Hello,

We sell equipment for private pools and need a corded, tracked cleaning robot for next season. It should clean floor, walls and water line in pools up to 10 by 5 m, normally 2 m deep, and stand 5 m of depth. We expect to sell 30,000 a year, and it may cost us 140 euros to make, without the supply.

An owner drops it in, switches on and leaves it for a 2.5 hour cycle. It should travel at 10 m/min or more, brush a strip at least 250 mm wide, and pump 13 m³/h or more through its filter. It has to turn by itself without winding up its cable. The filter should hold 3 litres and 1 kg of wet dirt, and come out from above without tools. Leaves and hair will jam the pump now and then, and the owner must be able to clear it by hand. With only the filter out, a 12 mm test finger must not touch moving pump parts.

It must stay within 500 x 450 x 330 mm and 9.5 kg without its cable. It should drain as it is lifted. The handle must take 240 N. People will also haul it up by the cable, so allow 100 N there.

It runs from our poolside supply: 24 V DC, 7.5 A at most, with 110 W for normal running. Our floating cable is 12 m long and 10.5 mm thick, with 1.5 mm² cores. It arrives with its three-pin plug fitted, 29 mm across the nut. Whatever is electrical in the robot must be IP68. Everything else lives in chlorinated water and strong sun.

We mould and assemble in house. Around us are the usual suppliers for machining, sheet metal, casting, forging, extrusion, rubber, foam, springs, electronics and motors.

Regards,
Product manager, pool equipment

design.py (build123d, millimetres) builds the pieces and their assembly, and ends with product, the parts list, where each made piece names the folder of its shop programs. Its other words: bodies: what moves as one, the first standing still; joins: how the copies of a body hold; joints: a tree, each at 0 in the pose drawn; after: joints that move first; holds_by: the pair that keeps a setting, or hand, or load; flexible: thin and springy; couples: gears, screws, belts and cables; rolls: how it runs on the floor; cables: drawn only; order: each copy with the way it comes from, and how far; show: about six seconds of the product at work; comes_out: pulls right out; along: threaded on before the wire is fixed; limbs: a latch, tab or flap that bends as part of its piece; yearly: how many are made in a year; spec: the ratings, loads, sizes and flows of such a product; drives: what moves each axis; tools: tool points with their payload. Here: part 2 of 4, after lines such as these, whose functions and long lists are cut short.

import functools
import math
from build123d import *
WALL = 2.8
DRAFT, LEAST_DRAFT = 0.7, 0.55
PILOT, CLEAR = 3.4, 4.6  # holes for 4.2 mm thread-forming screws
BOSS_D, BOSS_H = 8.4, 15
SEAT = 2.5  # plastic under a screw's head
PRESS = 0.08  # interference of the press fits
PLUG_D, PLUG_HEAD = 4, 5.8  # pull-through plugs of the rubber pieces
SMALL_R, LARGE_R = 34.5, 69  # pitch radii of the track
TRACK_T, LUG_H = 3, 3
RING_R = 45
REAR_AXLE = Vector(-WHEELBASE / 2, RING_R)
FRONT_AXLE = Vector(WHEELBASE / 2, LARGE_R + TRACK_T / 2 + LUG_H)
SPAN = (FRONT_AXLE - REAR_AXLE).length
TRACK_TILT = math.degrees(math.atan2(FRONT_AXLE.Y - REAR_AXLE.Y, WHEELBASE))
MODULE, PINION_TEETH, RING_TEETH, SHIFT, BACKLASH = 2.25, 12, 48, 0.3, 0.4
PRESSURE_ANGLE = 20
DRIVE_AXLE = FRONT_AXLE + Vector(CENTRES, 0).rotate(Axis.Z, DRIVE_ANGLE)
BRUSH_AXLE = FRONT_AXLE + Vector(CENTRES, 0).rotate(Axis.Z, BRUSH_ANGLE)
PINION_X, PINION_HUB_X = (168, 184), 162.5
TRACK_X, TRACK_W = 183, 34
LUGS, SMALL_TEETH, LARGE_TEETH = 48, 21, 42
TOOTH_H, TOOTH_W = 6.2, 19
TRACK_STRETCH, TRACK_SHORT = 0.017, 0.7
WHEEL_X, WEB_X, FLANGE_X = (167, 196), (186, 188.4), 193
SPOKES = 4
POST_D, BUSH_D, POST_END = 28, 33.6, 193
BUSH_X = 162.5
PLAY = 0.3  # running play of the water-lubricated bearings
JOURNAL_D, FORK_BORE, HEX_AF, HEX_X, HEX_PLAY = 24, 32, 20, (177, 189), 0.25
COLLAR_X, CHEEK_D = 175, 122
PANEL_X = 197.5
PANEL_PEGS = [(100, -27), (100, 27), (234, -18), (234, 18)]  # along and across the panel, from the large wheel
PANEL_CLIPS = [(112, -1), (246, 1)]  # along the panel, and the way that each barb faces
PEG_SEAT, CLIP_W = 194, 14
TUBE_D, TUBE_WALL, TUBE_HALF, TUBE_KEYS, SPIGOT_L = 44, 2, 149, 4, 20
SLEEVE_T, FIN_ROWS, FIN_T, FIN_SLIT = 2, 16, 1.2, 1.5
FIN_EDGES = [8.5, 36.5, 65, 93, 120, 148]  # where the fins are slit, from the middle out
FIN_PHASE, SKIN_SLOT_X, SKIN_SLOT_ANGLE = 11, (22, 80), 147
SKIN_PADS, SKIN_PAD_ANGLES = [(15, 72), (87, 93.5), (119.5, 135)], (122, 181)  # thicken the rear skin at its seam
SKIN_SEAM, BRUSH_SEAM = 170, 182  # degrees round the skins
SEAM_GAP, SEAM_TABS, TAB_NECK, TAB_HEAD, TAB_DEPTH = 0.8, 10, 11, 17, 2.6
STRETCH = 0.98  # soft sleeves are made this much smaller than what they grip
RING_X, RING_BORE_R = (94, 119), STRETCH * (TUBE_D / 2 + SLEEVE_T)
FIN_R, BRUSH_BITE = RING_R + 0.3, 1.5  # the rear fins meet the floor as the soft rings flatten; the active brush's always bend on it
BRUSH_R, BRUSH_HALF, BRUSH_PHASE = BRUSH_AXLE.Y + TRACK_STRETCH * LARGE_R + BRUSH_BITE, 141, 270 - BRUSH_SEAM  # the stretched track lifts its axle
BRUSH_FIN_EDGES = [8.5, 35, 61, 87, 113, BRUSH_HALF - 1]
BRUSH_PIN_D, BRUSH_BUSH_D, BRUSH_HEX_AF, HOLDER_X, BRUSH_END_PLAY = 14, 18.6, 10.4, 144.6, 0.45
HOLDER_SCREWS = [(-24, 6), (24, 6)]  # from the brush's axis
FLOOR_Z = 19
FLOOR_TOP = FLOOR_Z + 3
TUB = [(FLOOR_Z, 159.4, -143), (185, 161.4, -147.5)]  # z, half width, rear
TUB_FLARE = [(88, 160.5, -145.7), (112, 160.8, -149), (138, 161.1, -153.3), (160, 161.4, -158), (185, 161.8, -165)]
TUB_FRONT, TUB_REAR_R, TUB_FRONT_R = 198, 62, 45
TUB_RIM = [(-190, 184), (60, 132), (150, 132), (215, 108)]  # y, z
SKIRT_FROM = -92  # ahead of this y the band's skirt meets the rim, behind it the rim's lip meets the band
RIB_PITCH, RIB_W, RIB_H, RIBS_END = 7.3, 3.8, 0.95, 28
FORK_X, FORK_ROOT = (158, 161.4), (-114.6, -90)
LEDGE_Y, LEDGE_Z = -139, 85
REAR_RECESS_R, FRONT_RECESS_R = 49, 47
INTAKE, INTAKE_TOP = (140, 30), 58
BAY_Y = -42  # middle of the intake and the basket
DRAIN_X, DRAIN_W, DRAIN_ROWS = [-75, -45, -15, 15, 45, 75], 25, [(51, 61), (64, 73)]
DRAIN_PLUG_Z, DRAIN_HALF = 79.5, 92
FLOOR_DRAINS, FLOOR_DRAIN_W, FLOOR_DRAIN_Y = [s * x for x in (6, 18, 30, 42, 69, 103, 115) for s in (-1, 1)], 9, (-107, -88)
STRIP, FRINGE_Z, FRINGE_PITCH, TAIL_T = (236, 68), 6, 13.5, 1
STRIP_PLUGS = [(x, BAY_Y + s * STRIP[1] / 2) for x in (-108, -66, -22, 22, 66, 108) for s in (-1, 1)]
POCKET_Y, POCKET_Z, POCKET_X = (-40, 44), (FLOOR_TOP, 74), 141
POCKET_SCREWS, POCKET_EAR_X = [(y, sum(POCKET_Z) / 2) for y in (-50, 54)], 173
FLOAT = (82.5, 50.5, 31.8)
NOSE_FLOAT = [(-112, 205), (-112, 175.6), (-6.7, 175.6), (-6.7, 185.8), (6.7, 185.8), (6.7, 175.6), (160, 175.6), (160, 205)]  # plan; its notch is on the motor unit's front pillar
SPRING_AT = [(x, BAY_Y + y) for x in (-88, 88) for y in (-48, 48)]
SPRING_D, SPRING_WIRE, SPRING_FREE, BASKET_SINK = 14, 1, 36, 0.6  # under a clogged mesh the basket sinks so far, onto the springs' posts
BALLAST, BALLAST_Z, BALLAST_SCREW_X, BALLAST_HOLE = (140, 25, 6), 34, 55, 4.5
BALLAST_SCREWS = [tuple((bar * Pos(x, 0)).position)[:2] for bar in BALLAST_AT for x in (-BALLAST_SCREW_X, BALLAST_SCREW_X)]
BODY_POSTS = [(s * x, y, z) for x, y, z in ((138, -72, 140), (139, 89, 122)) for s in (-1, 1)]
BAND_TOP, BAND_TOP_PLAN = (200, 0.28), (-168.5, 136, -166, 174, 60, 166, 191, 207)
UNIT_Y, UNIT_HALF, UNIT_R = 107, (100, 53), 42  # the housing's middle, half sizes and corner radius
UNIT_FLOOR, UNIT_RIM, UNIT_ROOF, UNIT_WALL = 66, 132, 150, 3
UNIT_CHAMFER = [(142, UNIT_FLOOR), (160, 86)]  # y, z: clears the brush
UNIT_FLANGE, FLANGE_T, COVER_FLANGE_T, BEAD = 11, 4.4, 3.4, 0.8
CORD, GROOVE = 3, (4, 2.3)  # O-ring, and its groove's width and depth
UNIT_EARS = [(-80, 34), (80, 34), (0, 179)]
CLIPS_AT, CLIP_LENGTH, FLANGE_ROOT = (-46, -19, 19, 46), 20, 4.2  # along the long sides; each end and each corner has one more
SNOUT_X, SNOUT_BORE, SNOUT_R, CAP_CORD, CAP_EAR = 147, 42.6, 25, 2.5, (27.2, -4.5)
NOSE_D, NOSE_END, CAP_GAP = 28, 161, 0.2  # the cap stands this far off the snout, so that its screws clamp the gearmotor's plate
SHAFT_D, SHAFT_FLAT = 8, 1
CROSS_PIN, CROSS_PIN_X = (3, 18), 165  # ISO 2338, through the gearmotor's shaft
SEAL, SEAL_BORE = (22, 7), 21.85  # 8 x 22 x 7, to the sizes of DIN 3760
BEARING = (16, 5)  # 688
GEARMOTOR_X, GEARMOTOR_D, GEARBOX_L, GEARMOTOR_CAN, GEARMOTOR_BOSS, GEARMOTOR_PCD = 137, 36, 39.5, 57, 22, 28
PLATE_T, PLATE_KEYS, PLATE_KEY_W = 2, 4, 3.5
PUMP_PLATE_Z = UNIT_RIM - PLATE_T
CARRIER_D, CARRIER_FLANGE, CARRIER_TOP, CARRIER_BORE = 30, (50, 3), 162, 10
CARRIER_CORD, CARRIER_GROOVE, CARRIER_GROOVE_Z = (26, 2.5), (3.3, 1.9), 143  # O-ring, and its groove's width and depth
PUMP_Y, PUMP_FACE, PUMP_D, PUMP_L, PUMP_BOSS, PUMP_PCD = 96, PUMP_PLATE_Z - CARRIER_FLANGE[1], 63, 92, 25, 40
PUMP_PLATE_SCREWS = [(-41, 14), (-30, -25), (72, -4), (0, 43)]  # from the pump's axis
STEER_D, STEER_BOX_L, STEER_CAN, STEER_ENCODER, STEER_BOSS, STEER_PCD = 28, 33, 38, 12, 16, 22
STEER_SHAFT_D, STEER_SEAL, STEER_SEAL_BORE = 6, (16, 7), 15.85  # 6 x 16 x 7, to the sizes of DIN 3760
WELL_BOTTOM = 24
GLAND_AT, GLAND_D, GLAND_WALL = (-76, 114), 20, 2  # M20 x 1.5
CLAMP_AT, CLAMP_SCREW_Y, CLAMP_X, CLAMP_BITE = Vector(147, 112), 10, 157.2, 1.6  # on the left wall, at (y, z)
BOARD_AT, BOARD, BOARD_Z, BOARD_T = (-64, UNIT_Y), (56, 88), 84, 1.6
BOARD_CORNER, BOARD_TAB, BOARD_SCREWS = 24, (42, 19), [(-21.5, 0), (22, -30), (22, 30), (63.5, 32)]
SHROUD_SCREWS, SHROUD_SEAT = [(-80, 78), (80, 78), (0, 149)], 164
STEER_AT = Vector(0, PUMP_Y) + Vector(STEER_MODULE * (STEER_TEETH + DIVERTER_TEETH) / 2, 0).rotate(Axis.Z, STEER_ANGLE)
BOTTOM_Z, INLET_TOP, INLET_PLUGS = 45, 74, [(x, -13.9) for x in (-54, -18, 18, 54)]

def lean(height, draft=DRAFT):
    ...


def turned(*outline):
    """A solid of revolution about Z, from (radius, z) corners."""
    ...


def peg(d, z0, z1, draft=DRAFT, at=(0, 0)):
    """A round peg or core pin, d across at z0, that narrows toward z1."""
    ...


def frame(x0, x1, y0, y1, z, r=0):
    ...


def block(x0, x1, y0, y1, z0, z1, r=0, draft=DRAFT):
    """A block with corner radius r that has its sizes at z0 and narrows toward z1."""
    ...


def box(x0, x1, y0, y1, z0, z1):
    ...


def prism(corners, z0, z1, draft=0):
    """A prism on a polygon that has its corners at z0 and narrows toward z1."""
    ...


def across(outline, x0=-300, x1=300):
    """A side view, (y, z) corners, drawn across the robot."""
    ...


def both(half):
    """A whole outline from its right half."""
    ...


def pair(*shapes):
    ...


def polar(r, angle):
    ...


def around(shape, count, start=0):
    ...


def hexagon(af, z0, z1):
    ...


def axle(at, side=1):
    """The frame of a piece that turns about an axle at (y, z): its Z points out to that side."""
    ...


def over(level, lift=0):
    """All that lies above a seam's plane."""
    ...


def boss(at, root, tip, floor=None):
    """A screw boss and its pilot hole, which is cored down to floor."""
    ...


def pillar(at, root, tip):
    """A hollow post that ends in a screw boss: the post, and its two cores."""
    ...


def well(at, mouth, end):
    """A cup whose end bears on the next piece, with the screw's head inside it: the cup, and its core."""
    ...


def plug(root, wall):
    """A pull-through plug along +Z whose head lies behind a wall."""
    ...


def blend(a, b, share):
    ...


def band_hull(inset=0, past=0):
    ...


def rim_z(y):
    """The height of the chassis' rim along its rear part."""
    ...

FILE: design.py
# ======== Tracks, wheels and rollers. Each is built along Z, which is its distance from the centre plane.

TRACK_SPAN = SPAN - TRACK_SHORT
WRAP = math.degrees(math.asin((LARGE_R - SMALL_R) / TRACK_SPAN))
RUN = TRACK_SPAN * math.cos(math.radians(WRAP))
SMALL_ARC, LARGE_ARC = math.radians(180 - 2 * WRAP) * SMALL_R, math.radians(180 + 2 * WRAP) * LARGE_R
TRACK_LENGTH = 2 * RUN + SMALL_ARC + LARGE_ARC
TOOTH_PITCH = TRACK_LENGTH / (2 * LUGS)


def panel_place(side=1):
    """The frame of a track or side panel: origin on the large wheel, X toward the small one."""
    return Location(Plane((0, FRONT_AXLE.X, FRONT_AXLE.Y), x_dir=Vector(0, -1, 0).rotate(Axis.X, TRACK_TILT), z_dir=(side, 0, 0)))


def on_side(u, v=0):
    """Where a point of the side panel lies on the chassis, (y, z)."""
    return FRONT_AXLE + Vector(-u, -v).rotate(Axis.Z, TRACK_TILT)


def teardrop(out, z):
    """The track's pitch line, moved out."""
    def at(centre, r, angle):
        return Vector(centre, 0, z) + Vector(*polar(r + out, angle))
    large, small = [at(0, LARGE_R, a) for a in (90 - WRAP, 180, 270 + WRAP)], [at(TRACK_SPAN, SMALL_R, a) for a in (WRAP - 90, 0, 90 - WRAP)]
    return Wire([Edge.make_three_point_arc(*large), Edge.make_line(large[2], small[0]), Edge.make_three_point_arc(*small),
                 Edge.make_line(small[2], large[0])])


def on_track(s):
    """A place on the pitch line, s from the small wheel's tip, with X pointing out."""
    s = (s + TRACK_LENGTH / 2) % TRACK_LENGTH - TRACK_LENGTH / 2
    way, s = math.copysign(1, s), abs(s)
    if s < SMALL_ARC / 2:
        return Pos(TRACK_SPAN, 0) * Rot(0, 0, way * math.degrees(s / SMALL_R)) * Pos(SMALL_R, 0)
    if s < SMALL_ARC / 2 + RUN:
        return Pos(TRACK_SPAN, 0) * Rot(0, 0, way * (90 - WRAP)) * Pos(SMALL_R, way * (s - SMALL_ARC / 2))
    return Rot(0, 0, way * (180 - math.degrees((TRACK_LENGTH / 2 - s) / LARGE_R))) * Pos(LARGE_R, 0)


def make_track():
    half, skin = TRACK_W / 2, TRACK_T / 2
    lug = Solid.make_loft([Plane.YZ * frame(-w, w, -l, l, x) for x, w, l in ((skin - 0.7, 3.6, half - 0.2), (skin + LUG_H, 1, half - 2))], True)
    flare = [(-2.2, half - 6), (2.2, half - 6), (3.6, half - 3.4), (6, half - 2.2), (-6, half - 2.2), (-3.6, half - 3.4)]  # blends a lug into a bead
    lug += [across([(u, s * v) for u, v in flare], skin - 1.2, skin + 0.8) for s in (-1, 1)]
    tooth = prism([(0, -2.7), (0, 2.7), (-skin - TOOTH_H, 1.3), (-skin - TOOTH_H, -1.3)], -TOOTH_W / 2, TOOTH_W / 2)
    with BuildPart() as track:
        extrude(Face(teardrop(skin, -half)), TRACK_W, dir=(0, 0, 1))
        for z in (-half, half - 2.4):  # beads along both edges frame the tread
            extrude(Face(teardrop(skin + 0.6, z)), 2.4, dir=(0, 0, 1))
        extrude(Face(teardrop(-skin, -half)), TRACK_W, dir=(0, 0, 1), mode=Mode.SUBTRACT)
        add([*[on_track((2 * k + 1) * TOOTH_PITCH) * lug for k in range(LUGS)], *[on_track(k * TOOTH_PITCH) * tooth for k in range(2 * LUGS)]])
    return track.part


def track_wheel_rim(pitch_r, teeth):
    """The rim that the track's teeth drop into, with a gap on +X, and its outer flange."""
    tip, root = pitch_r * (1 + TRACK_STRETCH) - TRACK_T / 2 + lean(FLANGE_X - WHEEL_X[0]) / 2, pitch_r - TRACK_T / 2 - TOOTH_H - 1.1
    corners = [polar(r, 360 * (k + 0.5) / teeth + math.degrees(w / r)) for k in range(teeth) for r, w in ((root, -1.75), (tip - 0.05, -1.4),
        (tip - 0.05, 1.4), (root, 1.75))]
    return [prism(corners, FLANGE_X, WHEEL_X[0], DRAFT), peg(2 * tip, FLANGE_X, WHEEL_X[1], 0)]


def gear(teeth, tip, root, thick, z0, z1, module=MODULE):
    """An involute gear with a tooth on +X, of that thickness on its pitch circle at z0, drafted toward z1."""
    pitch_r = module * teeth / 2
    base = pitch_r * math.cos(math.radians(PRESSURE_ANGLE))

    def involute(r):
        roll = math.acos(min(base / r, 1))
        return math.tan(roll) - roll

    def outline(z, less):
        start, edges = max(base, root - less), []
        radii = [start, (start + tip - less) / 2, tip - less]
        for k in range(teeth):
            def point(r, way, k=k):
                return Vector(*polar(r, 360 * k / teeth + way * math.degrees((thick / 2 - less) / pitch_r + involute(pitch_r) - involute(r))), z)
            up, down = [point(r, -1) for r in radii], [point(r, 1) for r in radii[::-1]]
            gap = [down[2], *([point(root - less, 1), point(root - less, -1, k + 1)] if root < base else []), point(start, -1, k + 1)]
            edges += [Edge.make_three_point_arc(*up), Edge.make_line(up[2], down[0]), Edge.make_three_point_arc(*down)]
            edges += [Edge.make_line(a, b) for a, b in zip(gap, gap[1:])]
        return Wire(edges)
    return Solid.make_loft([outline(z0, 0), outline(z1, lean(z1 - z0, LEAST_DRAFT))], True)


TOOTH_THICK = MODULE * (math.pi / 2 + 2 * SHIFT * math.tan(math.radians(PRESSURE_ANGLE)))
RING_ROOT_R = MODULE * (RING_TEETH / 2 + 1.25 + SHIFT)


def wheel_window(grow, z0, z1):
    half, near, far = 13 + grow, 39, 52.3 + grow
    shape = Wire([Edge.make_three_point_arc((near - 3, half, z0), (near - 2.4 - half, 0, z0), (near - 3, -half, z0)),
                  *Wire.make_polygon([(near - 3, -half, z0), (66, -half - 9, z0), (66, half + 9, z0), (near - 3, half, z0)], close=False).edges()])
    return Solid.extrude(Face(shape), (0, 0, z1 - z0)) & peg(2 * far, z0, z1, 0)


def make_large_wheel():
    ring_gear = gear(RING_TEETH, RING_ROOT_R + 0.2, MODULE * (RING_TEETH / 2 - 0.5), TOOTH_THICK + BACKLASH / 2 + 0.2, WHEEL_X[0] - 0.5, WEB_X[0])
    with BuildPart() as wheel:
        add(track_wheel_rim(LARGE_R, LARGE_TEETH))
        add(ring_gear, mode=Mode.SUBTRACT)
        add(peg(2 * RING_ROOT_R + 1.2, WHEEL_X[1], WEB_X[1], 2), mode=Mode.SUBTRACT)
        add([peg(BUSH_D + 6.4, WEB_X[0], BUSH_X + 2.5 + PLAY), peg(BUSH_D + 6.4, WEB_X[1], POST_END - PLAY)])  # hub
        add(around(wheel_window(1.6, WEB_X[1], WEB_X[1] + 2.6), SPOKES, 45))  # rims of the windows
        add(around(box(BUSH_D / 2 + 2, RING_ROOT_R + 1, -0.8, 0.8, WEB_X[1], WEB_X[1] + 2.6), SPOKES))  # ribs along the spokes
        add([*around(wheel_window(0, WEB_X[0], WHEEL_X[1]), SPOKES, 45), peg(BUSH_D + PLAY, BUSH_X, WHEEL_X[1])], mode=Mode.SUBTRACT)
    return wheel.part


def post_slots(z0, grow=0):
    return box(-POST_D / 2 - 1, POST_D / 2 + 1, -2 - grow, 2 + grow, z0, POST_END + 1) - peg(POST_D - 6, z0, POST_END + 1, 0)


def make_wheel_bush():
    with BuildPart() as bush:
        add([peg(BUSH_D, BUSH_X, POST_END), peg(BUSH_D + 8, BUSH_X, BUSH_X + 2.5, 0)])
        add(peg(POST_D + 0.2, BUSH_X, POST_END), mode=Mode.SUBTRACT)
        for side in (-1, 1):  # lugs that key it to its post
            add(box(side * (POST_D / 2 - 2.2), side * (POST_D / 2 + 1), -1.9, 1.9, POST_END - 3, POST_END))
    return bush.part


DISC_SEAT = POST_END - 3


def make_wheel_disc():
    with BuildPart() as disc:
        with BuildSketch(Plane.XZ):
            Polygon((CLEAR / 2, DISC_SEAT), (9, DISC_SEAT), (9, POST_END), (22, POST_END), (22, POST_END + 2), (21.5, POST_END + SEAT),
                    (6.6, POST_END + SEAT), (6.4, DISC_SEAT + SEAT), (CLEAR / 2, DISC_SEAT + SEAT), align=None)
        revolve(axis=Axis.Z)
    return disc.part


def pinion_blank():
    pitch_r = MODULE * PINION_TEETH / 2
    return gear(PINION_TEETH, pitch_r + MODULE * (1 + SHIFT), pitch_r - MODULE * (1.25 - SHIFT), TOOTH_THICK - BACKLASH / 2, *PINION_X)


PINION_SEAT = PINION_X[1] - 2 * SEAT


def pinion_cores(hub_d, rim_d, spokes, mouth=PINION_X[0]):
    """The screw's counterbore and hole, and the pockets between hub, spokes and rim."""
    pockets = peg(rim_d, mouth, PINION_SEAT) - peg(hub_d, PINION_SEAT, mouth) - spokes
    return [peg(9.4, PINION_X[1], PINION_SEAT + SEAT, 0), peg(CLEAR, *PINION_X, 0), *pockets.solids()]


def make_drive_pinion():
    """The shaft's cross pin lies in a slot of its hub, and carries the torque."""
    pin_r, reach = CROSS_PIN[0] / 2, CROSS_PIN[1] / 2 + 0.2
    cheeks = pin_r + SEAT
    with BuildPart() as pinion:
        add([pinion_blank(), peg(13.2, PINION_X[0], PINION_HUB_X)])
        add(block(-reach - 2, reach + 2, -cheeks, cheeks, PINION_X[0], PINION_HUB_X) & peg(2 * reach + 3.8, PINION_X[0], PINION_HUB_X))
        spokes = around(block(-12, 12, pin_r - 0.17, cheeks + 0.2, PINION_SEAT, CROSS_PIN_X), 2)  # they carry the slot's cheeks
        add(pinion_cores(13.6, 18.2, spokes, CROSS_PIN_X), mode=Mode.SUBTRACT)
        add(peg(SHAFT_D + 0.06 + 2 * lean(PINION_SEAT - PINION_HUB_X, LEAST_DRAFT), PINION_HUB_X, PINION_SEAT, LEAST_DRAFT), mode=Mode.SUBTRACT)
        add(block(-reach, reach, -pin_r - 0.05, pin_r + 0.05, PINION_HUB_X, CROSS_PIN_X + pin_r + 0.4, draft=LEAST_DRAFT), mode=Mode.SUBTRACT)
    return pinion.part


def make_brush_pinion():
    with BuildPart() as pinion:
        add(pinion_blank())
        spokes = around(block(0, 12, -1.1, 1.1, PINION_SEAT, PINION_X[0]), 3, 30)
        add([*pinion_cores(15.8, 19.6, spokes), hexagon(BRUSH_HEX_AF + HEX_PLAY, PINION_X[0], PINION_SEAT)], mode=Mode.SUBTRACT)
    return pinion.part


def make_small_wheel():
    hollow = 2 * (SMALL_R - TRACK_T / 2 - TOOTH_H - 3.5)
    with BuildPart() as wheel:
        add(track_wheel_rim(SMALL_R, SMALL_TEETH))
        add([peg(hollow - 0.6, WHEEL_X[0], WEB_X[0]), peg(hollow + 1, WHEEL_X[1], WEB_X[1], 2)], mode=Mode.SUBTRACT)
        add([peg(HEX_AF + 8, WEB_X[0], HEX_X[0]), peg(HEX_AF + 8, WEB_X[1], HEX_X[1] + SEAT, 0)])
        add([hexagon(HEX_AF + HEX_PLAY, *HEX_X), peg(CLEAR, *WHEEL_X, 0), *around(peg(4.4, *WHEEL_X, 0, (7.6, 0)), 6)], mode=Mode.SUBTRACT)
    return wheel.part


def tube_spigot(end):
    """What an end fitting pushes into a roller tube, with grooves for the tube's keys."""
    bore = TUBE_D - 2 * TUBE_WALL
    groove = block(bore / 2 - 2, bore, -1.6, 1.6, end - SPIGOT_L, end)
    return peg(bore - PLAY, end, end - SPIGOT_L) - [peg(bore - 8, end - SPIGOT_L, end), *around(groove, TUBE_KEYS)]


def flood_slots(z0, z1):
    """Through an end fitting's flange: they let the tube fill, and drain."""
    return around(box(13.3, 15.4, -3, 3, z0, z1), TUBE_KEYS, 45)


ADAPTER_FACE = 156.6


def make_roller_adapter():
    with BuildPart() as adapter:
        with BuildSketch(Plane.XZ):  # dished flange and hollow journal
            journal_end = JOURNAL_D / 2 - lean(HEX_X[0] - ADAPTER_FACE)
            Polygon((JOURNAL_D / 2 - 2.6, TUBE_HALF), (28.4, TUBE_HALF), (29, TUBE_HALF + 0.6), (28.9, ADAPTER_FACE), (26.7, ADAPTER_FACE),
                    (26.5, TUBE_HALF + 3), (JOURNAL_D / 2 + 1.2, TUBE_HALF + 3), (JOURNAL_D / 2 + 1.1, ADAPTER_FACE), (JOURNAL_D / 2, ADAPTER_FACE),
                    (journal_end, HEX_X[0]), (0, HEX_X[0]), (0, HEX_X[0] - 3), (journal_end - 2.8, HEX_X[0] - 3), align=None)
        revolve(axis=Axis.Z)
        add([tube_spigot(TUBE_HALF), hexagon(HEX_AF, *HEX_X)])
        add([boss((0, 0), HEX_X[0] - 3.1, HEX_X[1])[1], *flood_slots(TUBE_HALF, TUBE_HALF + 3.2), *around(peg(4.4, HEX_X[1], HEX_X[0], at=(6.9, 0)),
            6)], mode=Mode.SUBTRACT)
    return adapter.part


def make_roller_bush():
    """It tapers as the fork's collar does. Its flange lies on the collar's end, and takes the thrust of the small wheel's hub."""
    start, flange, end = ADAPTER_FACE + PLAY, COLLAR_X + 0.05, HEX_X[0] - PLAY
    with BuildPart() as bush:
        add([peg(FORK_BORE - 2.6, flange, start, LEAST_DRAFT), peg(FORK_BORE + 6, flange, end, 0)])
        add(peg(FORK_BORE + 0.3, flange, start, LEAST_DRAFT) - around(block(13, 20, -1.7, 1.7, start, flange), 10))  # ribs, one gap of which takes the fork's key
        add(peg(JOURNAL_D + PLAY, start, end), mode=Mode.SUBTRACT)
    return bush.part


def tube_keys():
    """The keys inside a roller tube."""
    r = TUBE_D / 2 - TUBE_WALL
    return [(r + 0.5, -1.2), (r + 0.5, 1.2), (r - 1.6, 1.2), (r - 1.6, -1.2)]


def roller_tube(half):
    with BuildPart() as tube:
        with BuildSketch():
            Circle(TUBE_D / 2)
            Circle(TUBE_D / 2 - TUBE_WALL, mode=Mode.SUBTRACT)
            with PolarLocations(0, TUBE_KEYS):
                Polygon(*tube_keys(), align=None)
        extrude(amount=half, both=True)
    return tube.part


def make_rear_tube():
    return roller_tube(TUBE_HALF)


def make_brush_tube():
    return roller_tube(BRUSH_HALF)


def skin_seam(half, angle):
    """The slit between a skin's two edges. Their T-shaped tabs hook into each other."""
    def edge(gap):
        neck, head = TAB_NECK / 2 + gap, TAB_HEAD / 2 + gap
        tab = [(-TAB_DEPTH + gap, neck), (-gap, neck), (-gap, head), (TAB_DEPTH + gap, head)]
        middles = [2 * half * (k + 0.5) / SEAM_TABS - half for k in range(SEAM_TABS)]
        line = [point for z in middles for point in (*[(u, z - v) for u, v in tab], *[(u, z + v) for u, v in tab[::-1]])]
        return [(-TAB_DEPTH + gap, -half - 1), *line, (-TAB_DEPTH + gap, half + 1)]
    return Rot(0, 0, angle) * across([*edge(SEAM_GAP / 2), *edge(-SEAM_GAP / 2)[::-1]], TUBE_D / 2 - 2, TUBE_D / 2 + SLEEVE_T + 1)


def finned_skin(tip, edges, seam, bare=(), pads=()):
    """A soft mat with rows of slit fins, each a little behind the one outside it; bare: the lengths left without. No row stands on the seam.

    It is buttoned round its tube."""
    sleeve, half = TUBE_D / 2 + SLEEVE_T, edges[-1] + 0.5
    spans = [(-edges[0], edges[0], 0), *[(s * a, s * b, k + 1) for k, (a, b) in enumerate(zip(edges, edges[1:])) for s in (-1, 1)]]
    fin = [(sleeve - 0.5, -FIN_T * 0.7), (tip, -FIN_T * 0.4), (tip, FIN_T * 0.4), (sleeve - 0.5, FIN_T * 0.7)]
    row = [Rot(0, 0, 3.5 * 0.5**k) * prism(fin, min(a, b) + FIN_SLIT / 2, max(a, b) - FIN_SLIT / 2) for a, b, k in spans if k not in bare]
    angles = [360 * k / FIN_ROWS for k in range(FIN_ROWS) if abs(360 * k / FIN_ROWS - seam) > 5]
    wedge = prism([(0, 0), *[polar(40, angle) for angle in SKIN_PAD_ANGLES]], -half, half)
    with BuildPart() as skin:
        Cylinder(sleeve, 2 * half)
        add([*[Rot(0, 0, angle) * blade for angle in angles for blade in row], *[peg(2 * sleeve + 1, s * a, s * b, 0) & wedge for a, b in pads for s in (-1, 1)]])
        Cylinder(STRETCH * TUBE_D / 2, 2 * half, mode=Mode.SUBTRACT)
        add(skin_seam(half, seam), mode=Mode.SUBTRACT)
    return skin.part


def make_rear_skin():
    r = TUBE_D / 2 + SLEEVE_T
    with BuildPart() as skin:
        add(finned_skin(FIN_R, FIN_EDGES, SKIN_SEAM, bare=[4], pads=SKIN_PADS))
        add([Rot(0, 0, SKIN_SLOT_ANGLE) * box(r - 3, r + 2, -2.4, 2.4, s * x - 1, s * x + 1) for x in SKIN_SLOT_X for s in (-1, 1)], mode=Mode.SUBTRACT)
    return skin.part


def make_brush_skin():
    return finned_skin(BRUSH_R, BRUSH_FIN_EDGES, BRUSH_SEAM)


def make_foam_ring():
    with BuildPart() as ring:
        with BuildSketch():
            Circle(RING_R)
            Circle(RING_BORE_R, mode=Mode.SUBTRACT)
        extrude(amount=RING_X[1] - RING_X[0])
    return ring.part


def brush_end(end):
    with BuildPart() as fitting:
        add([tube_spigot(BRUSH_HALF), peg(TUBE_D + 5, BRUSH_HALF, BRUSH_HALF + 2, 0), peg(BRUSH_PIN_D, BRUSH_HALF + 2, end)])
        add([peg(BRUSH_PIN_D - 5.6, BRUSH_HALF, end - SEAT), *flood_slots(BRUSH_HALF, BRUSH_HALF + 2)], mode=Mode.SUBTRACT)
    return fitting.part


def make_brush_idle_end():
    return brush_end(FORK_X[1])


def make_brush_drive_end():
    with BuildPart() as fitting:
        add([brush_end(PINION_X[0]), hexagon(BRUSH_HEX_AF, PINION_X[0], PINION_SEAT)])
        add(boss((0, 0), PINION_X[0] - SEAT - 0.1, PINION_SEAT)[1], mode=Mode.SUBTRACT)
    return fitting.part


def make_brush_bush():
    start = BRUSH_HALF + 2 + BRUSH_END_PLAY
    with BuildPart() as bush:
        add([peg(BRUSH_BUSH_D, HOLDER_X, FORK_X[1]), peg(BRUSH_BUSH_D + 6, start, HOLDER_X, 0)])
        add(peg(BRUSH_PIN_D + PLAY, start, FORK_X[1]), mode=Mode.SUBTRACT)
    return bush.part


def make_brush_holder():
    bosses = [boss(at, HOLDER_X + 1, FORK_X[0] + 0.2, HOLDER_X - 0.1) for at in HOLDER_SCREWS]
    with BuildPart() as holder:
        with BuildSketch(Plane.XY.offset(HOLDER_X)):
            Polygon((-31, 14), (-31, 0), (-12, -16), (12, -16), (31, 0), (31, 14), align=None)
        extrude(amount=SEAT)
        add([peg(BRUSH_BUSH_D + 5.4, HOLDER_X, FORK_X[1]), *[post for post, _ in bosses]])
        add([peg(BRUSH_BUSH_D - PRESS, HOLDER_X, FORK_X[1]), *[hole for _, hole in bosses]], mode=Mode.SUBTRACT)
    return holder.part


def tub_side(z):
    """The x of the chassis' side wall at that height."""
    return blend(*TUB, (z - TUB[0][0]) / (TUB[1][0] - TUB[0][0]))[1]


def clip_catch(u):
    return tub_side(on_side(u).Y) - WALL - 0.25


def make_side_panel():
    crown = [(PANEL_X + 2.6, -2.7), (PANEL_X + 4.8, -7), (PANEL_X + 6.4, -15), (PANEL_X + 7, -26)]  # x, and how far inside the track's pitch line
    with BuildPart() as panel:
        add(Solid.make_loft([teardrop(-2.6, PANEL_X), teardrop(crown[0][1], crown[0][0])], True))
        add(Solid.make_loft([teardrop(out, x) for x, out in crown]))
        add(Solid.make_loft([teardrop(out, x) for x, out in ((PANEL_X, -4.9), (PANEL_X + 2.4, -8.2), (PANEL_X + 3.9, -15.5), (PANEL_X + 4.5, -26))],
                            True), mode=Mode.SUBTRACT)
        root = PANEL_X + 5
        for (u0, v0), (u1, v1) in [*zip(PANEL_PEGS[:2], PANEL_PEGS[2:]), [(u, 0) for u, _ in PANEL_CLIPS]]:  # ribs, which bear on the chassis' sockets
            add(prism([(u0 - 12 * bool(v0), v0 - 0.85), (u1 + 12 * bool(v0), v1 - 0.85), (u1 + 12 * bool(v0), v1 + 0.85),
                       (u0 - 12 * bool(v0), v0 + 0.85)], root, PEG_SEAT, DRAFT))
        add([peg(8.5, root, PEG_SEAT - 12, at=at) for at in PANEL_PEGS])
        add([peg(4.9, PEG_SEAT - 12, root - 1.2, at=at) for at in PANEL_PEGS], mode=Mode.SUBTRACT)
        for u, way in PANEL_CLIPS:  # a blade with a notch for the chassis' wall
            catch = clip_catch(u)
            add(block(u - 1.7, u + 1.7, -CLIP_W / 2, CLIP_W / 2, root, catch - 5, draft=LEAST_DRAFT))
            add(box(u + way * 0.1, u + way * 3, -CLIP_W, CLIP_W, catch, catch + 6), mode=Mode.SUBTRACT)
            add(Plane.XZ * prism([(u - way * 0.2, catch - 5.1), (u + way * 1.5, catch - 5.1), (u + way * 1.5, catch - 0.6)], -CLIP_W, CLIP_W),
                mode=Mode.SUBTRACT)
    return panel.part


# ======== Chassis and what is fixed to it

def tub_wire(z, half, rear, inset=0):
    half, rear, front = half - inset, rear + inset, TUB_FRONT + lean(z - FLOOR_Z) - inset
    edges = []
    for x, y, r, start in ((1, rear, TUB_REAR_R - inset, 270), (1, front, TUB_FRONT_R - inset, 0), (-1, front, TUB_FRONT_R - inset, 90),
                           (-1, rear, TUB_REAR_R - inset, 180)):
        centre = Vector(x * (half - r), y - math.copysign(r, y), z)
        edges.append(Edge.make_three_point_arc(*[centre + Vector(*polar(r, start + a)) for a in (0, 45, 90)]))
    return Wire([e for a, b in zip(edges, edges[1:] + edges[:1]) for e in (a, Edge.make_line(a @ 1, b @ 0))])

def rib_wire(z, half, rear):
    """The ribbed wall at one height: along the rear, round the corner and up the side."""
    straight, corner, side = half - TUB_REAR_R, math.pi / 2 * TUB_REAR_R, RIBS_END - rear - TUB_REAR_R
    length = straight + corner + side
    count = round((TUB_FLARE[0][1] - TUB_FLARE[0][2] + RIBS_END - 2 * TUB_REAR_R + corner) / RIB_PITCH)

    def point(s, out):
        if s < straight:
            return s, rear - out
        if s < straight + corner:
            x, y = polar(TUB_REAR_R + out, 270 + 90 * (s - straight) / corner)
            return straight + x, rear + TUB_REAR_R + y
        return half + out, RIBS_END - (length - s)
    right = [point((k + 0.5) * length / count + along, out) for k in range(count) for along, out in ((-RIB_W / 2, 0), (-0.45, RIB_H), (0.45, RIB_H),
        (RIB_W / 2, 0))]
    return Wire.make_polygon([(x, y, z) for x, y in both([*right, (half - 2, RIBS_END)])])


def recess(at, r, reach, half=170):
    """The room of a roller: round above its axle, open below and toward reach."""
    way = math.copysign(1, reach)
    y, z = at.X, at.Y
    points = [(y - way * (r + lean(z, 1.5)), 0), (y - way * r, z), (y - way * r * math.sqrt(0.5), z + r * math.sqrt(0.5)), (y, z + r),
              (y + reach, z + r + lean(reach, 1.5)), (y + reach, 0)]
    a, b, c, d, e, f = (Vector(-half, *p) for p in points)
    return Solid.extrude(Face(Wire([Edge.make_three_point_arc(b, c, d), *Wire.make_polygon([d, e, f, a, b], close=False).edges()])), (2 * half, 0, 0))


def side_frame(side=1):
    """Sketches for a side of the chassis: X forward, Y up, Z out. The left side is its mirror."""
    return axle((0, 0), side)


def inboard():
    """All between the forks' and cheeks' inner faces, which are drafted."""
    return block(-FORK_X[0] - 0.7, FORK_X[0] + 0.7, -320, 320, 0, 210, draft=LEAST_DRAFT)


def fork_root():
    """A box that ties the fork to the tub's round corner, and its hollow."""
    def tub(inset):
        return Solid.make_loft([tub_wire(*level, inset) for level in TUB], True)
    (y0, y1), low, top = FORK_ROOT, FLOOR_Z + 0.5, LEDGE_Z + 2.6
    return block(146, FORK_X[0] + 1.5, y0, y1 - 1, top - 0.3, low) - tub(1.4), side_frame() * block(y0 + 3, y1 - 2.2, low + 2.2, top - 2.6, 166, 146,
        0, 1) - tub(0)


def fork():
    """The right fork: a ribbed plate, and a collar that holds the rear roller's bush."""
    y, z = REAR_AXLE.X, REAR_AXLE.Y
    top = LEDGE_Z + 2.6
    outline = [(FORK_ROOT[1], FLOOR_Z + 0.5), (FORK_ROOT[1], top), (LEDGE_Y + 2, top), (y + 2, z + 30), (y - 14, z + 27), (y - 25, z + 20),
               (y - 27, z + 15), (y - 27, z - 15), (y - 24, z - 20), (y - 10, FLOOR_Z + 0.5)]
    rim_x = TRACK_X - TRACK_W / 2 - 1
    throat = [(FORK_BORE / 2 - 0.5, 0), (FORK_BORE / 2 - 0.5, 14), (FORK_BORE / 2 + 2, 30)]  # the bush snaps through it from the rear
    ribs = [box(v - 0.9, v + 0.9, 0, 100, FORK_X[0], rim_x) for v in (FORK_ROOT[0] + 2, -130)]
    with BuildPart() as plate:
        add(prism(outline, FORK_X[0] - 1, rim_x, DRAFT))
        hollow = Solid.extrude_taper(Face(Wire.make_polygon([(*p, rim_x) for p in outline]).offset_2d(-2.2, Kind.INTERSECTION)),
                                     (0, 0, FORK_X[1] - rim_x), 1)
        add(hollow - ribs - box(y, FORK_ROOT[0] + 2, z + 7, z + 8.8, FORK_X[0], rim_x), mode=Mode.SUBTRACT)
        add(peg(FORK_BORE + 6.4, FORK_X[0], COLLAR_X, at=(y, z)))
        add(peg(FORK_BORE + 0.4, COLLAR_X, FORK_X[0] - 2, LEAST_DRAFT, (y, z)), mode=Mode.SUBTRACT)
        add(prism([(y - back, z + up) for up, back in both(throat)], COLLAR_X, FORK_X[0] - 2, LEAST_DRAFT), mode=Mode.SUBTRACT)
        add(box(y + FORK_BORE / 2 - 1.1, y + FORK_BORE / 2 + 1, z - 1.3, z + 1.3, FORK_X[0] - 1, rim_x))  # keys the bush
    root, hollow = fork_root()
    return side_frame() * plate.part - inboard() + root - hollow


def cheek():
    """The right cheek: a disc about the large wheel's axle, cut off at the rear and at the bottom."""
    with BuildPart() as plate:
        add(peg(CHEEK_D, FORK_X[0] - 1, FORK_X[1], 2, tuple(FRONT_AXLE)[:2]))
        add(box(60, FRONT_AXLE.X - 30, 0, 200, 150, 170), mode=Mode.SUBTRACT)
        add(box(60, 260, 0, FLOOR_Z + 0.5, 150, 170), mode=Mode.SUBTRACT)
    return side_frame() * plate.part - inboard()


def side_posts():
    """What stands out from the right wall, and the cores that the slide sinks in it."""
    wall = FORK_X[0] + 0.8
    hub = tuple(FRONT_AXLE)[:2]
    stem, pilot = boss(hub, wall, DISC_SEAT, FORK_X[1])
    post = peg(POST_D, wall, POST_END, at=hub) - Pos(FRONT_AXLE) * post_slots(POST_END - 3.2, 0.1) + peg(POST_D + 5, wall, BUSH_X, 0, hub)
    solids = [post - (peg(POST_D - 5.6, POST_END, FORK_X[1], at=hub) - stem)]
    cores = [pilot]
    for u, v in PANEL_PEGS:
        at = tuple(on_side(u, v))[:2]
        solids.append(peg(13.4, wall, PEG_SEAT, at=at))
        cores.append(peg(8.7, PEG_SEAT, FORK_X[1] - 1, at=at))
    for at in POCKET_SCREWS:
        stem, pilot = boss(at, wall, POCKET_EAR_X)
        solids.append(stem)
        cores.append(pilot)
    return [side_frame() * s for s in solids], [side_frame() * c for c in cores]


def side_windows(side):
    """The openings through a side wall."""
    r = BRUSH_BUSH_D / 2 + 2.85
    windows = [panel_place() * box(u - way * 2.6, u + way * 0.35, -CLIP_W / 2 - 0.3, CLIP_W / 2 + 0.3, 154, 166) for u, way in PANEL_CLIPS]
    windows += [axle(BRUSH_AXLE) * s for s in (peg(2 * r, 156, 166, 0), box(-r, r, -40, 0, 156, 166),
                                               *[peg(CLEAR, 156, 166, 0, at) for at in HOLDER_SCREWS])]
    if side < 0:
        clamp_holes = [axle(CLAMP_AT, side) * peg(CLEAR, 156, 166, 0, (s * CLAMP_SCREW_Y, 0)) for s in (-1, 1)]
        return [*[w.mirror(Plane.YZ) for w in windows], *clamp_holes]
    return [*windows, axle(DRIVE_AXLE) * peg(NOSE_D + 0.4, 155, 162, 0)]


def pocket():
    return side_frame() * block(*POCKET_Y, *POCKET_Z, FORK_X[1], POCKET_X, 0, 1)


def drain_openings():
    """The windows that the drain flap covers, and the holes of its plugs, drawn out to the rear."""
    windows = [Plane.XZ * block(x - DRAIN_W / 2, x + DRAIN_W / 2, low, high, 140, 105, 0, LEAST_DRAFT) for x in DRAIN_X for low, high in DRAIN_ROWS]
    return windows + [Plane.XZ * peg(PLUG_D + 0.2, 140, 118, 0, (x, DRAIN_PLUG_Z)) for x in DRAIN_X]


def intake(grow, z0, z1, draft=DRAFT):
    return block(-INTAKE[0] / 2 - grow, INTAKE[0] / 2 + grow, BAY_Y - INTAKE[1] / 2 - grow, BAY_Y + INTAKE[1] / 2 + grow, z0, z1, 2 + grow, draft)


def floor_fittings():
    """What stands on the chassis' floor (intake, pockets, pillars, bosses and spring seats), and the cores in it."""
    roof_of_recess = BRUSH_AXLE.Y + FRONT_RECESS_R - 3
    ups, cores = [intake(2.4, FLOOR_Z, INTAKE_TOP - 3) + intake(1.9, INTAKE_TOP - 3, INTAKE_TOP, 20)], [intake(0, FLOOR_Z - 1, INTAKE_TOP + 1)]
    ups += pair(block(POCKET_X - 3.1, 170, POCKET_Y[0] - 3, POCKET_Y[1] + 3, FLOOR_Z, POCKET_Z[1] + 2.6))
    for x, y, z in BODY_POSTS:
        cup, core = well((x, y), FLOOR_Z, z)
        ups, cores = ups + [cup], cores + [core]
    for x, y in UNIT_EARS:
        post, holes = pillar((x, y), FLOOR_Z if y < FRONT_AXLE.X else roof_of_recess, UNIT_RIM - FLANGE_T)
        ups, cores = ups + [post], cores + holes
    for at in BALLAST_SCREWS:
        stem, pilot = boss(at, FLOOR_Z + 1, BALLAST_Z, FLOOR_TOP - 0.5)
        ups, cores = ups + [stem], cores + [pilot]
    for at in SPRING_AT:
        d = SPRING_D - 2 * SPRING_WIRE + PRESS
        top = BOTTOM_Z - BASKET_SINK
        ups.append(peg(d, FLOOR_Z + 1, FLOOR_TOP + 3, 0, at) + peg(d, FLOOR_TOP + 3, top, 1, at) - peg(7.8, top, FLOOR_TOP, at=at))
    cores += [peg(PLUG_D + 0.2, FLOOR_Z - 1, FLOOR_TOP + 1, 0, at) for at in STRIP_PLUGS]
    cores += [block(x - FLOOR_DRAIN_W / 2, x + FLOOR_DRAIN_W / 2, *FLOOR_DRAIN_Y, FLOOR_TOP + 1, FLOOR_Z - 1, 2, 2) for x in FLOOR_DRAINS]
    return ups, cores


def square_corners(inset):
    """The sides run on along the cheeks, and step in to the tub's round front."""
    x = FORK_X[0] + 2.1 - inset
    return block(-x, x, FRONT_AXLE.X - 20, FRONT_AXLE.X + 17 - inset, 135, 70)


def make_chassis():
    ups, cores = floor_fittings()
    recesses = [(REAR_AXLE, REAR_RECESS_R, -60), (BRUSH_AXLE, FRONT_RECESS_R, 60)]
    levels = [(FLOOR_TOP, tub_side(FLOOR_TOP), TUB[0][2]), *[(z, max(half - 0.3, tub_side(z)) if z > 140 else tub_side(z), rear + 0.3)
        for z, half, rear in TUB_FLARE]]
    room = Solid.make_loft([tub_wire(*level, WALL) for level in levels], True)
    room += square_corners(WALL)
    room -= [*[recess(at, r + WALL, reach) for at, r, reach in recesses], *ups]
    rim = across([*TUB_RIM, (TUB_RIM[-1][0], 200), (TUB_RIM[0][0], 200)]) - ups
    ledge = Plane((0, LEDGE_Y, LEDGE_Z), z_dir=(0.02, -0.02, 1), x_dir=(1, 0, -0.02)) * box(100, 160, 0, 50, 3.4, 6.4)  # over each fork
    ledge -= Solid.make_loft([tub_wire(*level, 1.4) for level in TUB], True)
    lip = across([(y, rim_z(y) + up) for y, up in ((-185, -2), (SKIRT_FROM, -2.6), (SKIRT_FROM, 1), (-185, 1))])
    posts, sockets = side_posts()
    with BuildPart() as chassis:
        add(Solid.make_loft([tub_wire(*level) for level in TUB], True))
        add(Solid.make_loft([rib_wire(*level) for level in TUB_FLARE]))
        add([lip & band_hull(3.4, 0.1), square_corners(0)])
        add([room, rim, *[recess(*sizes) for sizes in recesses], *cores], mode=Mode.SUBTRACT)
        add(pair(fork(), cheek(), ledge, *posts))
        add([*pair(*sockets, pocket()), *side_windows(1), *side_windows(-1), *drain_openings()], mode=Mode.SUBTRACT)
    return chassis.part


def make_drain_flap():
    """Built about the rear axle, with its plugs along Z, toward the front."""
    r, rise = REAR_RECESS_R - 0.02, DRAIN_PLUG_Z - REAR_AXLE.Y
    root = math.sqrt(r**2 - (rise + PLUG_D / 2) ** 2)
    behind = math.sqrt((r + WALL) ** 2 - (rise - PLUG_HEAD / 2) ** 2) + 0.05
    with BuildPart() as flap:
        with BuildSketch(Plane.YZ):
            Circle(r)
            Circle(r - 1.6, mode=Mode.SUBTRACT)
            Polygon((0, 0), polar(80, 36), polar(80, 87), align=None, mode=Mode.INTERSECT)
        extrude(amount=DRAIN_HALF, both=True)
        add(Plane.XZ * block(-DRAIN_HALF - 0.1, DRAIN_HALF + 0.1, 2, 90, -60, 0, 12, 0), mode=Mode.INTERSECT)
        add([Pos(x, rise) * plug(root - 0.5, behind - root + 0.5) - Rot(0, 90, 0) * Cylinder(r - 1, 400, mode=Mode.PRIVATE) for x in DRAIN_X])
    return flap.part


def make_suction_strip():
    """Its fringe draws the water in along the floor, and folds before a stone or a twig.

    The pump holds its tail shut under the floor's drains; out of the pool the tail falls open.
    """
    x, y = STRIP[0] / 2, STRIP[1] / 2
    root = FLOOR_Z - 2
    along, beside = ([FRINGE_PITCH * (k - (count - 1) / 2) for k in range(count)] for count in (18, 6))
    slits = [*[block(u - 0.7, u + 0.7, -50, 50, FRINGE_Z, root) for u in along], *[block(-130, 130, v - 0.7, v + 0.7, FRINGE_Z, root) for v in beside]]
    with BuildPart() as strip:
        add(block(-x - 4.6, x + 4.6, -y - 4.6, y + 4.6, root, FRINGE_Z, 9.6))
        add([block(-x - 3.45, x + 3.45, -y - 3.45, y + 3.45, FRINGE_Z, root, 8.45), *slits], mode=Mode.SUBTRACT)
        add([block(-x - 5, x + 5, -y - 5, y + 5, FLOOR_Z, root, 10, 0), block(-x - 5, x + 5, FLOOR_DRAIN_Y[0] - 3 - BAY_Y, -y + 6, FLOOR_Z, FLOOR_Z - TAIL_T, 3, 0)])
        add(block(-x + 5, x - 5, -y + 5, y - 5, FLOOR_Z, 0, 3, 0), mode=Mode.SUBTRACT)
        add([Pos(px, py - BAY_Y) * plug(FLOOR_Z, FLOOR_TOP - FLOOR_Z) for px, py in STRIP_PLUGS])
    return strip.part


POCKET_MIDDLE = Vector(sum(POCKET_Y) / 2, sum(POCKET_Z) / 2)


def pocket_block(grow, x0, x1, r):
    w, h = (POCKET_Y[1] - POCKET_Y[0]) / 2 + grow, (POCKET_Z[1] - POCKET_Z[0]) / 2 + grow
    return block(-w, w, -h, h, x0, x1, r)


def make_pocket_cover():
    ears = [y - POCKET_MIDDLE.X for y, _ in POCKET_SCREWS]
    with BuildPart() as cover:
        add([pocket_block(2.5, POCKET_EAR_X, x, 4) for x in (FORK_X[1] + 0.1, POCKET_EAR_X + SEAT)])
        add(block(ears[0] - 6, ears[1] + 6, -7, 7, POCKET_EAR_X, POCKET_EAR_X + SEAT, 6.5, 0))
        add([pocket_block(0, FORK_X[1] + 0.1, POCKET_EAR_X, 2), *[peg(CLEAR, POCKET_EAR_X, POCKET_EAR_X + SEAT, 0, (y, 0)) for y in ears]],
            mode=Mode.SUBTRACT)
        add([box(y - 1.5, y + 1.5, s * 10, s * 21, POCKET_EAR_X, POCKET_EAR_X + SEAT) for y in (-27, -9, 9, 27) for s in (-1, 1)], mode=Mode.SUBTRACT)  # lets the water out
    return cover.part


def make_float():
    with BuildPart() as foam:
        Box(*FLOAT)
    return foam.part


def make_nose_float():
    """Closed-cell foam between the motor unit and the front wall, on the brush's recess and under the band's ledge. It carries the unit's front."""
    foot = BRUSH_AXLE.Y + FRONT_RECESS_R + WALL + 0.3
    with BuildPart() as foam:
        add(prism(NOSE_FLOAT, foot, 150, LEAST_DRAFT))
        add(Solid.make_loft([Pos(0, 0, z - foot) * tub_wire(foot, tub_side(foot), TUB[0][2], WALL + 0.2 + lean(z - foot)) for z in (foot, 150)], True),
            mode=Mode.INTERSECT)
        add(over(BAND_TOP, -WALL - 0.2), mode=Mode.SUBTRACT)
    return foam.part


def make_ballast():
    with BuildPart() as bar:
        Box(*BALLAST, align=(Align.CENTER, Align.CENTER, Align.MIN))
        with GridLocations(2 * BALLAST_SCREW_X, 0, 2, 1):
            Hole(BALLAST_HOLE / 2)
    return bar.part


def make_spring():
    with BuildPart() as spring:
        with BuildSketch():
            Circle(SPRING_D / 2)
            Circle(SPRING_D / 2 - SPRING_WIRE, mode=Mode.SUBTRACT)
        extrude(amount=BOTTOM_Z - FLOOR_TOP)
    return spring.part


# ======== Motor unit: one sealed box for the three motors and the board

def unit_block(grow, z0, z1, draft=DRAFT):
    return block(-UNIT_HALF[0] - grow, UNIT_HALF[0] + grow, UNIT_Y - UNIT_HALF[1] - grow, UNIT_Y + UNIT_HALF[1] + grow, z0, z1, UNIT_R + grow, draft)


def basin(inset):
    (y0, z0), (y1, z1) = ((y - 0.74 * inset, z + 0.67 * inset) for y, z in UNIT_CHAMFER)
    chamfered = unit_block(-inset, UNIT_RIM, UNIT_FLOOR + inset) - across([(2 * y0 - y1, 2 * z0 - z1), (2 * y1 - y0, 2 * z1 - z0), (200, 0)])
    wells = [(PUMP_D + 14, (0, PUMP_Y)), (STEER_D + 18, tuple(STEER_AT))]
    return chamfered + [peg(d - 2 * inset, UNIT_FLOOR + 5, WELL_BOTTOM + inset, at=at) for d, at in wells]


def clip_places():
    """Each clip's frame: origin on the flange's edge at the seam, X pointing out, Z along the edge."""
    x, y = (half - UNIT_R for half in UNIT_HALF)
    spots = [*[(along, s * y, s * 90) for along in CLIPS_AT for s in (-1, 1)], (x, 0, 0), (-x, 0, 180),
             (x, y, 45), (-x, y, 135), (-x, -y, 225), (x, -y, 315)]
    return [Pos(px, UNIT_Y + py, UNIT_RIM) * Rot(0, 0, way) * Pos(UNIT_R + UNIT_FLANGE, 0) * Rot(90, 0, 0) for px, py, way in spots]


def clip_lands(z0, z1):
    """The flanges run straight under the four corners' clips."""
    return [place * Rot(-90, 0, 0) * block(-6, 0, -CLIP_LENGTH / 2 - 2, CLIP_LENGTH / 2 + 2, z0, z1) for place in clip_places()[-4:]]


SNOUT_END, SNOUT_STEP, SNOUT_RIBS_FROM = SNOUT_X - CAP_GAP, SNOUT_X - CAP_CORD - 1, 84
CAP_EARS = [(s * CAP_EAR[0], CAP_EAR[1]) for s in (-1, 1)]


def snout_cores():
    """What one slide forms inside the snout: the bore, the O-ring's seat and two pilot holes.

    The gearmotor's plate sits on the ends of four ribs, and four more run on into its notches.
    """
    r, crest_r = SNOUT_BORE / 2, GEARMOTOR_D / 2 + 0.1
    half = PLATE_KEY_W / 2 - 0.03 + lean(GEARMOTOR_X - SNOUT_RIBS_FROM, LEAST_DRAFT)
    seats, keys = (around(block(crest_r, r + 2, -half, half, SNOUT_RIBS_FROM, end, draft=LEAST_DRAFT), PLATE_KEYS, start)
                   for end, start in ((GEARMOTOR_X, 45), (GEARMOTOR_X + PLATE_T - 0.1, 0)))
    bore = peg(SNOUT_BORE, SNOUT_STEP, 62, LEAST_DRAFT) - seats - keys
    seat = turned((0, SNOUT_STEP), (r + 1.85, SNOUT_STEP), (r + 1.85, SNOUT_END - 0.5), (r + 2.3, SNOUT_END), (r + 2.3, SNOUT_X + 1), (0, SNOUT_X + 1))
    return [axle(DRIVE_AXLE) * s for s in (bore, seat, *[boss(at, SNOUT_X - 14, SNOUT_END)[1] for at in CAP_EARS])]


def make_motor_housing():
    ears = [Plane.XZ * block(min(x, 0.8 * x) - 4.2 * (x < 0), max(x, 0.8 * x) + 4.2 * (x > 0), SNOUT_X - BOSS_H - 1, SNOUT_END, 0, 4.2 - y)
            for x, y in CAP_EARS]
    bosses = [boss((BOARD_AT[0] + x, BOARD_AT[1] + y), UNIT_FLOOR + 1, BOARD_Z, UNIT_FLOOR + UNIT_WALL) for x, y in BOARD_SCREWS]
    low = UNIT_RIM - FLANGE_T
    with BuildPart() as housing:
        add([basin(0), unit_block(UNIT_FLANGE, low, UNIT_RIM), *clip_lands(-FLANGE_T, 0),
             *[axle(DRIVE_AXLE) * s for s in (peg(2 * SNOUT_R + 2 * lean(SNOUT_X - 70, LEAST_DRAFT), 70, SNOUT_END, LEAST_DRAFT), *ears)]])
        add(unit_block(FLANGE_ROOT, low, low - FLANGE_ROOT, 55))  # backs the flange under the O-ring's groove
        for x, y in UNIT_EARS:  # feet, which stand on the chassis' pillars
            way = Vector(x - math.copysign(min(abs(x), 58), x), y - UNIT_Y + 11 * bool(x)).get_signed_angle(Vector(1, 0))
            add(Pos(x, y) * Rot(0, 0, way) * block(-15, 6.5, -6.5, 6.5, low + 3, low, 6, 0))
        add([basin(UNIT_WALL), *snout_cores(), *[peg(CLEAR, low, UNIT_RIM, 0, at) for at in UNIT_EARS]], mode=Mode.SUBTRACT)
        add(unit_block(GROOVE[0] - 0.5, UNIT_RIM, UNIT_RIM - GROOVE[1], 0) - unit_block(-0.5, UNIT_RIM, UNIT_RIM - GROOVE[1], 0), mode=Mode.SUBTRACT)  # O-ring groove
        add([post for post, _ in bosses])
        add([hole for _, hole in bosses], mode=Mode.SUBTRACT)
    return housing.part


def make_motor_cover():
    inside = UNIT_ROOF - UNIT_WALL
    bosses = [boss((x, PUMP_Y + y), inside + 1, UNIT_RIM, inside) for x, y in PUMP_PLATE_SCREWS]
    bosses += [boss(at, UNIT_ROOF - 1, SHROUD_SEAT, UNIT_ROOF - 0.4) for at in SHROUD_SCREWS]
    sleeve, mouth = CARRIER_D / 2 + 0.04, CARRIER_GROOVE_Z - 4
    top, shaft, seat = UNIT_ROOF + STEER_SEAL[1] + 0.6, (STEER_SHAFT_D + PLAY) / 2, STEER_SEAL_BORE / 2
    pad = box(-7, -0.15, 1, COVER_FLANGE_T + BEAD, -CLIP_LENGTH / 2, CLIP_LENGTH / 2)
    end_ribs = [box(-7, -0.3, 1, COVER_FLANGE_T + 2.7, s * (CLIP_LENGTH / 2 + 0.2), s * (CLIP_LENGTH / 2 + 1.8)) for s in (-1, 1)]
    with BuildPart() as cover:
        add([unit_block(UNIT_FLANGE, UNIT_RIM, UNIT_RIM + COVER_FLANGE_T), unit_block(-UNIT_WALL - 0.3, UNIT_RIM, UNIT_ROOF),
             unit_block(-UNIT_WALL - 0.3, UNIT_RIM, UNIT_RIM - 3, 5), *clip_lands(0, COVER_FLANGE_T)])
        add([place * pad for place in clip_places()])  # the clips snap over these
        add([place * rib for place in clip_places() for rib in end_ribs])  # and cannot slide along
        add(unit_block(-2 * UNIT_WALL - 0.1, UNIT_RIM - 3, inside), mode=Mode.SUBTRACT)
        add([peg(CARRIER_D + 5.6, inside, mouth, at=(0, PUMP_Y)), peg(STEER_SEAL[0] + 6, UNIT_ROOF, top, at=tuple(STEER_AT)),
             *[post for post, _ in bosses]])
        add(Pos(0, PUMP_Y) * turned((0, mouth), (sleeve + 0.8, mouth), (sleeve + lean(UNIT_ROOF - mouth - 2, LEAST_DRAFT), mouth + 2),
                                    (sleeve, UNIT_ROOF), (0, UNIT_ROOF)), mode=Mode.SUBTRACT)  # the seal carrier's sleeve
        add(Pos(STEER_AT) * turned((0, inside), (shaft + 0.6, inside), (shaft, inside + 0.6), (shaft, UNIT_ROOF), (seat, UNIT_ROOF), (seat, top - 0.6),
                                   (seat + 0.5, top), (0, top)), mode=Mode.SUBTRACT)  # guide and seal seat of the steering shaft
        add([peg(GLAND_D + 0.2, inside, UNIT_ROOF, 0, GLAND_AT), peg(GLAND_D + 12, inside, UNIT_ROOF - GLAND_WALL, 10, GLAND_AT),
             *[hole for _, hole in bosses]], mode=Mode.SUBTRACT)
    return cover.part


CARRIER_SEAT, CARRIER_RECESS = CARRIER_TOP - 2 * SEAL[1] - 0.5, (PUMP_BOSS + 0.05, 2.8)  # for the seals, and for the motor's boss


def make_seal_carrier():
    """Bolted flat on the pump motor's face, it holds two seals true to the shaft, and leads the motor's heat out to the water."""
    r, rim, seat, recess = CARRIER_D / 2, CARRIER_FLANGE[0] / 2, SEAL_BORE / 2, CARRIER_RECESS[0] / 2
    (width, depth), floor = CARRIER_GROOVE, PUMP_FACE + CARRIER_RECESS[1]
    with BuildPart() as carrier:
        with BuildSketch(Plane.XZ):
            Polygon((recess + 0.4, PUMP_FACE), (rim, PUMP_FACE), (rim, PUMP_PLATE_Z), (r, PUMP_PLATE_Z), (r, CARRIER_TOP - 1), (r - 1, CARRIER_TOP),
                    (seat + 0.5, CARRIER_TOP), (seat, CARRIER_TOP - 0.5), (seat, CARRIER_SEAT), (CARRIER_BORE / 2, CARRIER_SEAT),
                    (CARRIER_BORE / 2, floor), (recess, floor), (recess, PUMP_FACE + 0.4), align=None)
            with Locations((r - depth, CARRIER_GROOVE_Z)):
                Rectangle(depth, width, align=Align.MIN, mode=Mode.SUBTRACT)
        revolve(axis=Axis.Z)
        add([peg(4.5, PUMP_FACE, PUMP_PLATE_Z, 0, at) for at in bolt_circle(PUMP_PCD)], mode=Mode.SUBTRACT)
    return carrier.part


def make_housing_clip():
    top, low, back = COVER_FLANGE_T + BEAD - PRESS / 2, -FLANGE_T, 0.8
    with BuildPart() as clip:
        with BuildSketch() as section:
            Polygon((back, top), (-7.15, top), (-7.2, top - BEAD + 0.1), (-8, top - BEAD + 0.1), (-9.8, top + 0.6), (-9.8, top + 1.6), (1, top + 3.4),
                    (3.8, top + 1), (3.8, low - 1), (1, low - 3.4), (-6.5, low - 1.9), (-6.5, low - 0.7), (-5.3, low), (back, low), align=None)
            fillet(section.vertices().filter_by_position(Axis.X, back - 0.1, back + 0.1), 0.7)
        extrude(amount=CLIP_LENGTH / 2, taper=LEAST_DRAFT)
        mirror(about=Plane.XY)
    return clip.part


def make_housing_seal():
    """An O-ring, as it lies in its groove."""
    path = unit_block(GROOVE[0] / 2 - 0.5, 0, 1, 0).faces().sort_by(Axis.Z)[0].outer_wire()
    with BuildPart() as ring:
        with BuildSketch(Plane(path @ 0, z_dir=path % 0)):
            Circle(CORD / 2)
        sweep(path=path)
    return ring.part


BEARING_X, BEARING_SEAT_D = NOSE_END - SEAL[1] - 2.2 - BEARING[1], BEARING[0] - PRESS


def make_drive_cap():
    r, face, seal = SNOUT_BORE / 2 - 0.1, SNOUT_X + UNIT_WALL, NOSE_END - SEAL[1] - 0.5
    start, seat = GEARMOTOR_X + PLATE_T, BEARING_SEAT_D / 2
    with BuildPart() as cap:
        with BuildSketch(Plane.XZ):  # spigot, flange and nose, with seats for the DIN 3760 seal and the 688 bearing
            Polygon((r - 2.5, start), (r - 0.6, start), (r - 0.05, start + 0.6), (r + 0.05, SNOUT_X), (SNOUT_R, SNOUT_X), (SNOUT_R, face),
                    (NOSE_D / 2, face), (NOSE_D / 2 - 0.12, NOSE_END - 0.8), (NOSE_D / 2 - 0.9, NOSE_END), (SEAL[0] / 2 + 0.4, NOSE_END),
                    (SEAL_BORE / 2, NOSE_END - 0.5), (SEAL_BORE / 2, seal), (6.6, seal), (6.6, BEARING_X + BEARING[1]),
                    (seat, BEARING_X + BEARING[1]), (seat, BEARING_X), (BEARING[0] / 2 + 0.4, BEARING_X - 0.6), (10.2, BEARING_X - 0.6),
                    (10.3, seal - SEAT), (11.7, seal - SEAT), (11.8, SNOUT_X), (r - 2.7, SNOUT_X), align=None)
        revolve(axis=Axis.Z)
        add([block(min(x, 0.8 * x) - 4.6 * (x < 0), max(x, 0.8 * x) + 4.6 * (x > 0), y - 5, y + 5, SNOUT_X, face, 3, 0) for x, y in CAP_EARS])
        add([peg(CLEAR, SNOUT_X, face, 0, at) for at in CAP_EARS], mode=Mode.SUBTRACT)
    return cap.part


def bolt_circle(pcd):
    return [polar(pcd / 2, 45 + 90 * k) for k in range(4)]


GEARMOTOR_PLATE_R, NOTCH_R = SNOUT_BORE / 2 - 0.15, GEARMOTOR_D / 2 + 0.4


def make_gearmotor_plate():
    with BuildPart() as plate:
        with BuildSketch():
            Circle(GEARMOTOR_PLATE_R)
            Circle(GEARMOTOR_BOSS / 2 + 0.05, mode=Mode.SUBTRACT)
            with Locations(*bolt_circle(GEARMOTOR_PCD)):
                Circle(3.2 / 2, mode=Mode.SUBTRACT)
            with PolarLocations(NOTCH_R, PLATE_KEYS):
                Rectangle(5, PLATE_KEY_W, align=(Align.MIN, Align.CENTER), mode=Mode.SUBTRACT)
        extrude(amount=PLATE_T)
    return plate.part


PUMP_PLATE, PUMP_PLATE_R = [(-34, -32), (64, -32), (81, -8), (79, 3), (6, 50), (-6, 50), (-48, 20), (-48, 6)], 5
STEER_OFF = STEER_AT - Vector(0, PUMP_Y)
PUMP_PLATE_FIT = 0.1  # the plate centres on the seal carrier, and the steering motor in the plate, whose shaft then meets the cover's guide
PUMP_PLATE_HOLES = [((0, 0), CARRIER_D + PUMP_PLATE_FIT), ((STEER_OFF.X, STEER_OFF.Y), STEER_BOSS + PUMP_PLATE_FIT),
                    *[(at, CLEAR) for at in bolt_circle(PUMP_PCD) + PUMP_PLATE_SCREWS],
                    *[((STEER_OFF.X + x, STEER_OFF.Y + y), 3.2) for x, y in bolt_circle(STEER_PCD)]]


def make_pump_plate():
    with BuildPart() as plate:
        with BuildSketch() as outline:
            Polygon(*PUMP_PLATE, align=None)
            fillet(outline.vertices(), PUMP_PLATE_R)
            for at, d in PUMP_PLATE_HOLES:
                with Locations(at):
                    Circle(d / 2, mode=Mode.SUBTRACT)
        extrude(amount=PLATE_T)
    return plate.part
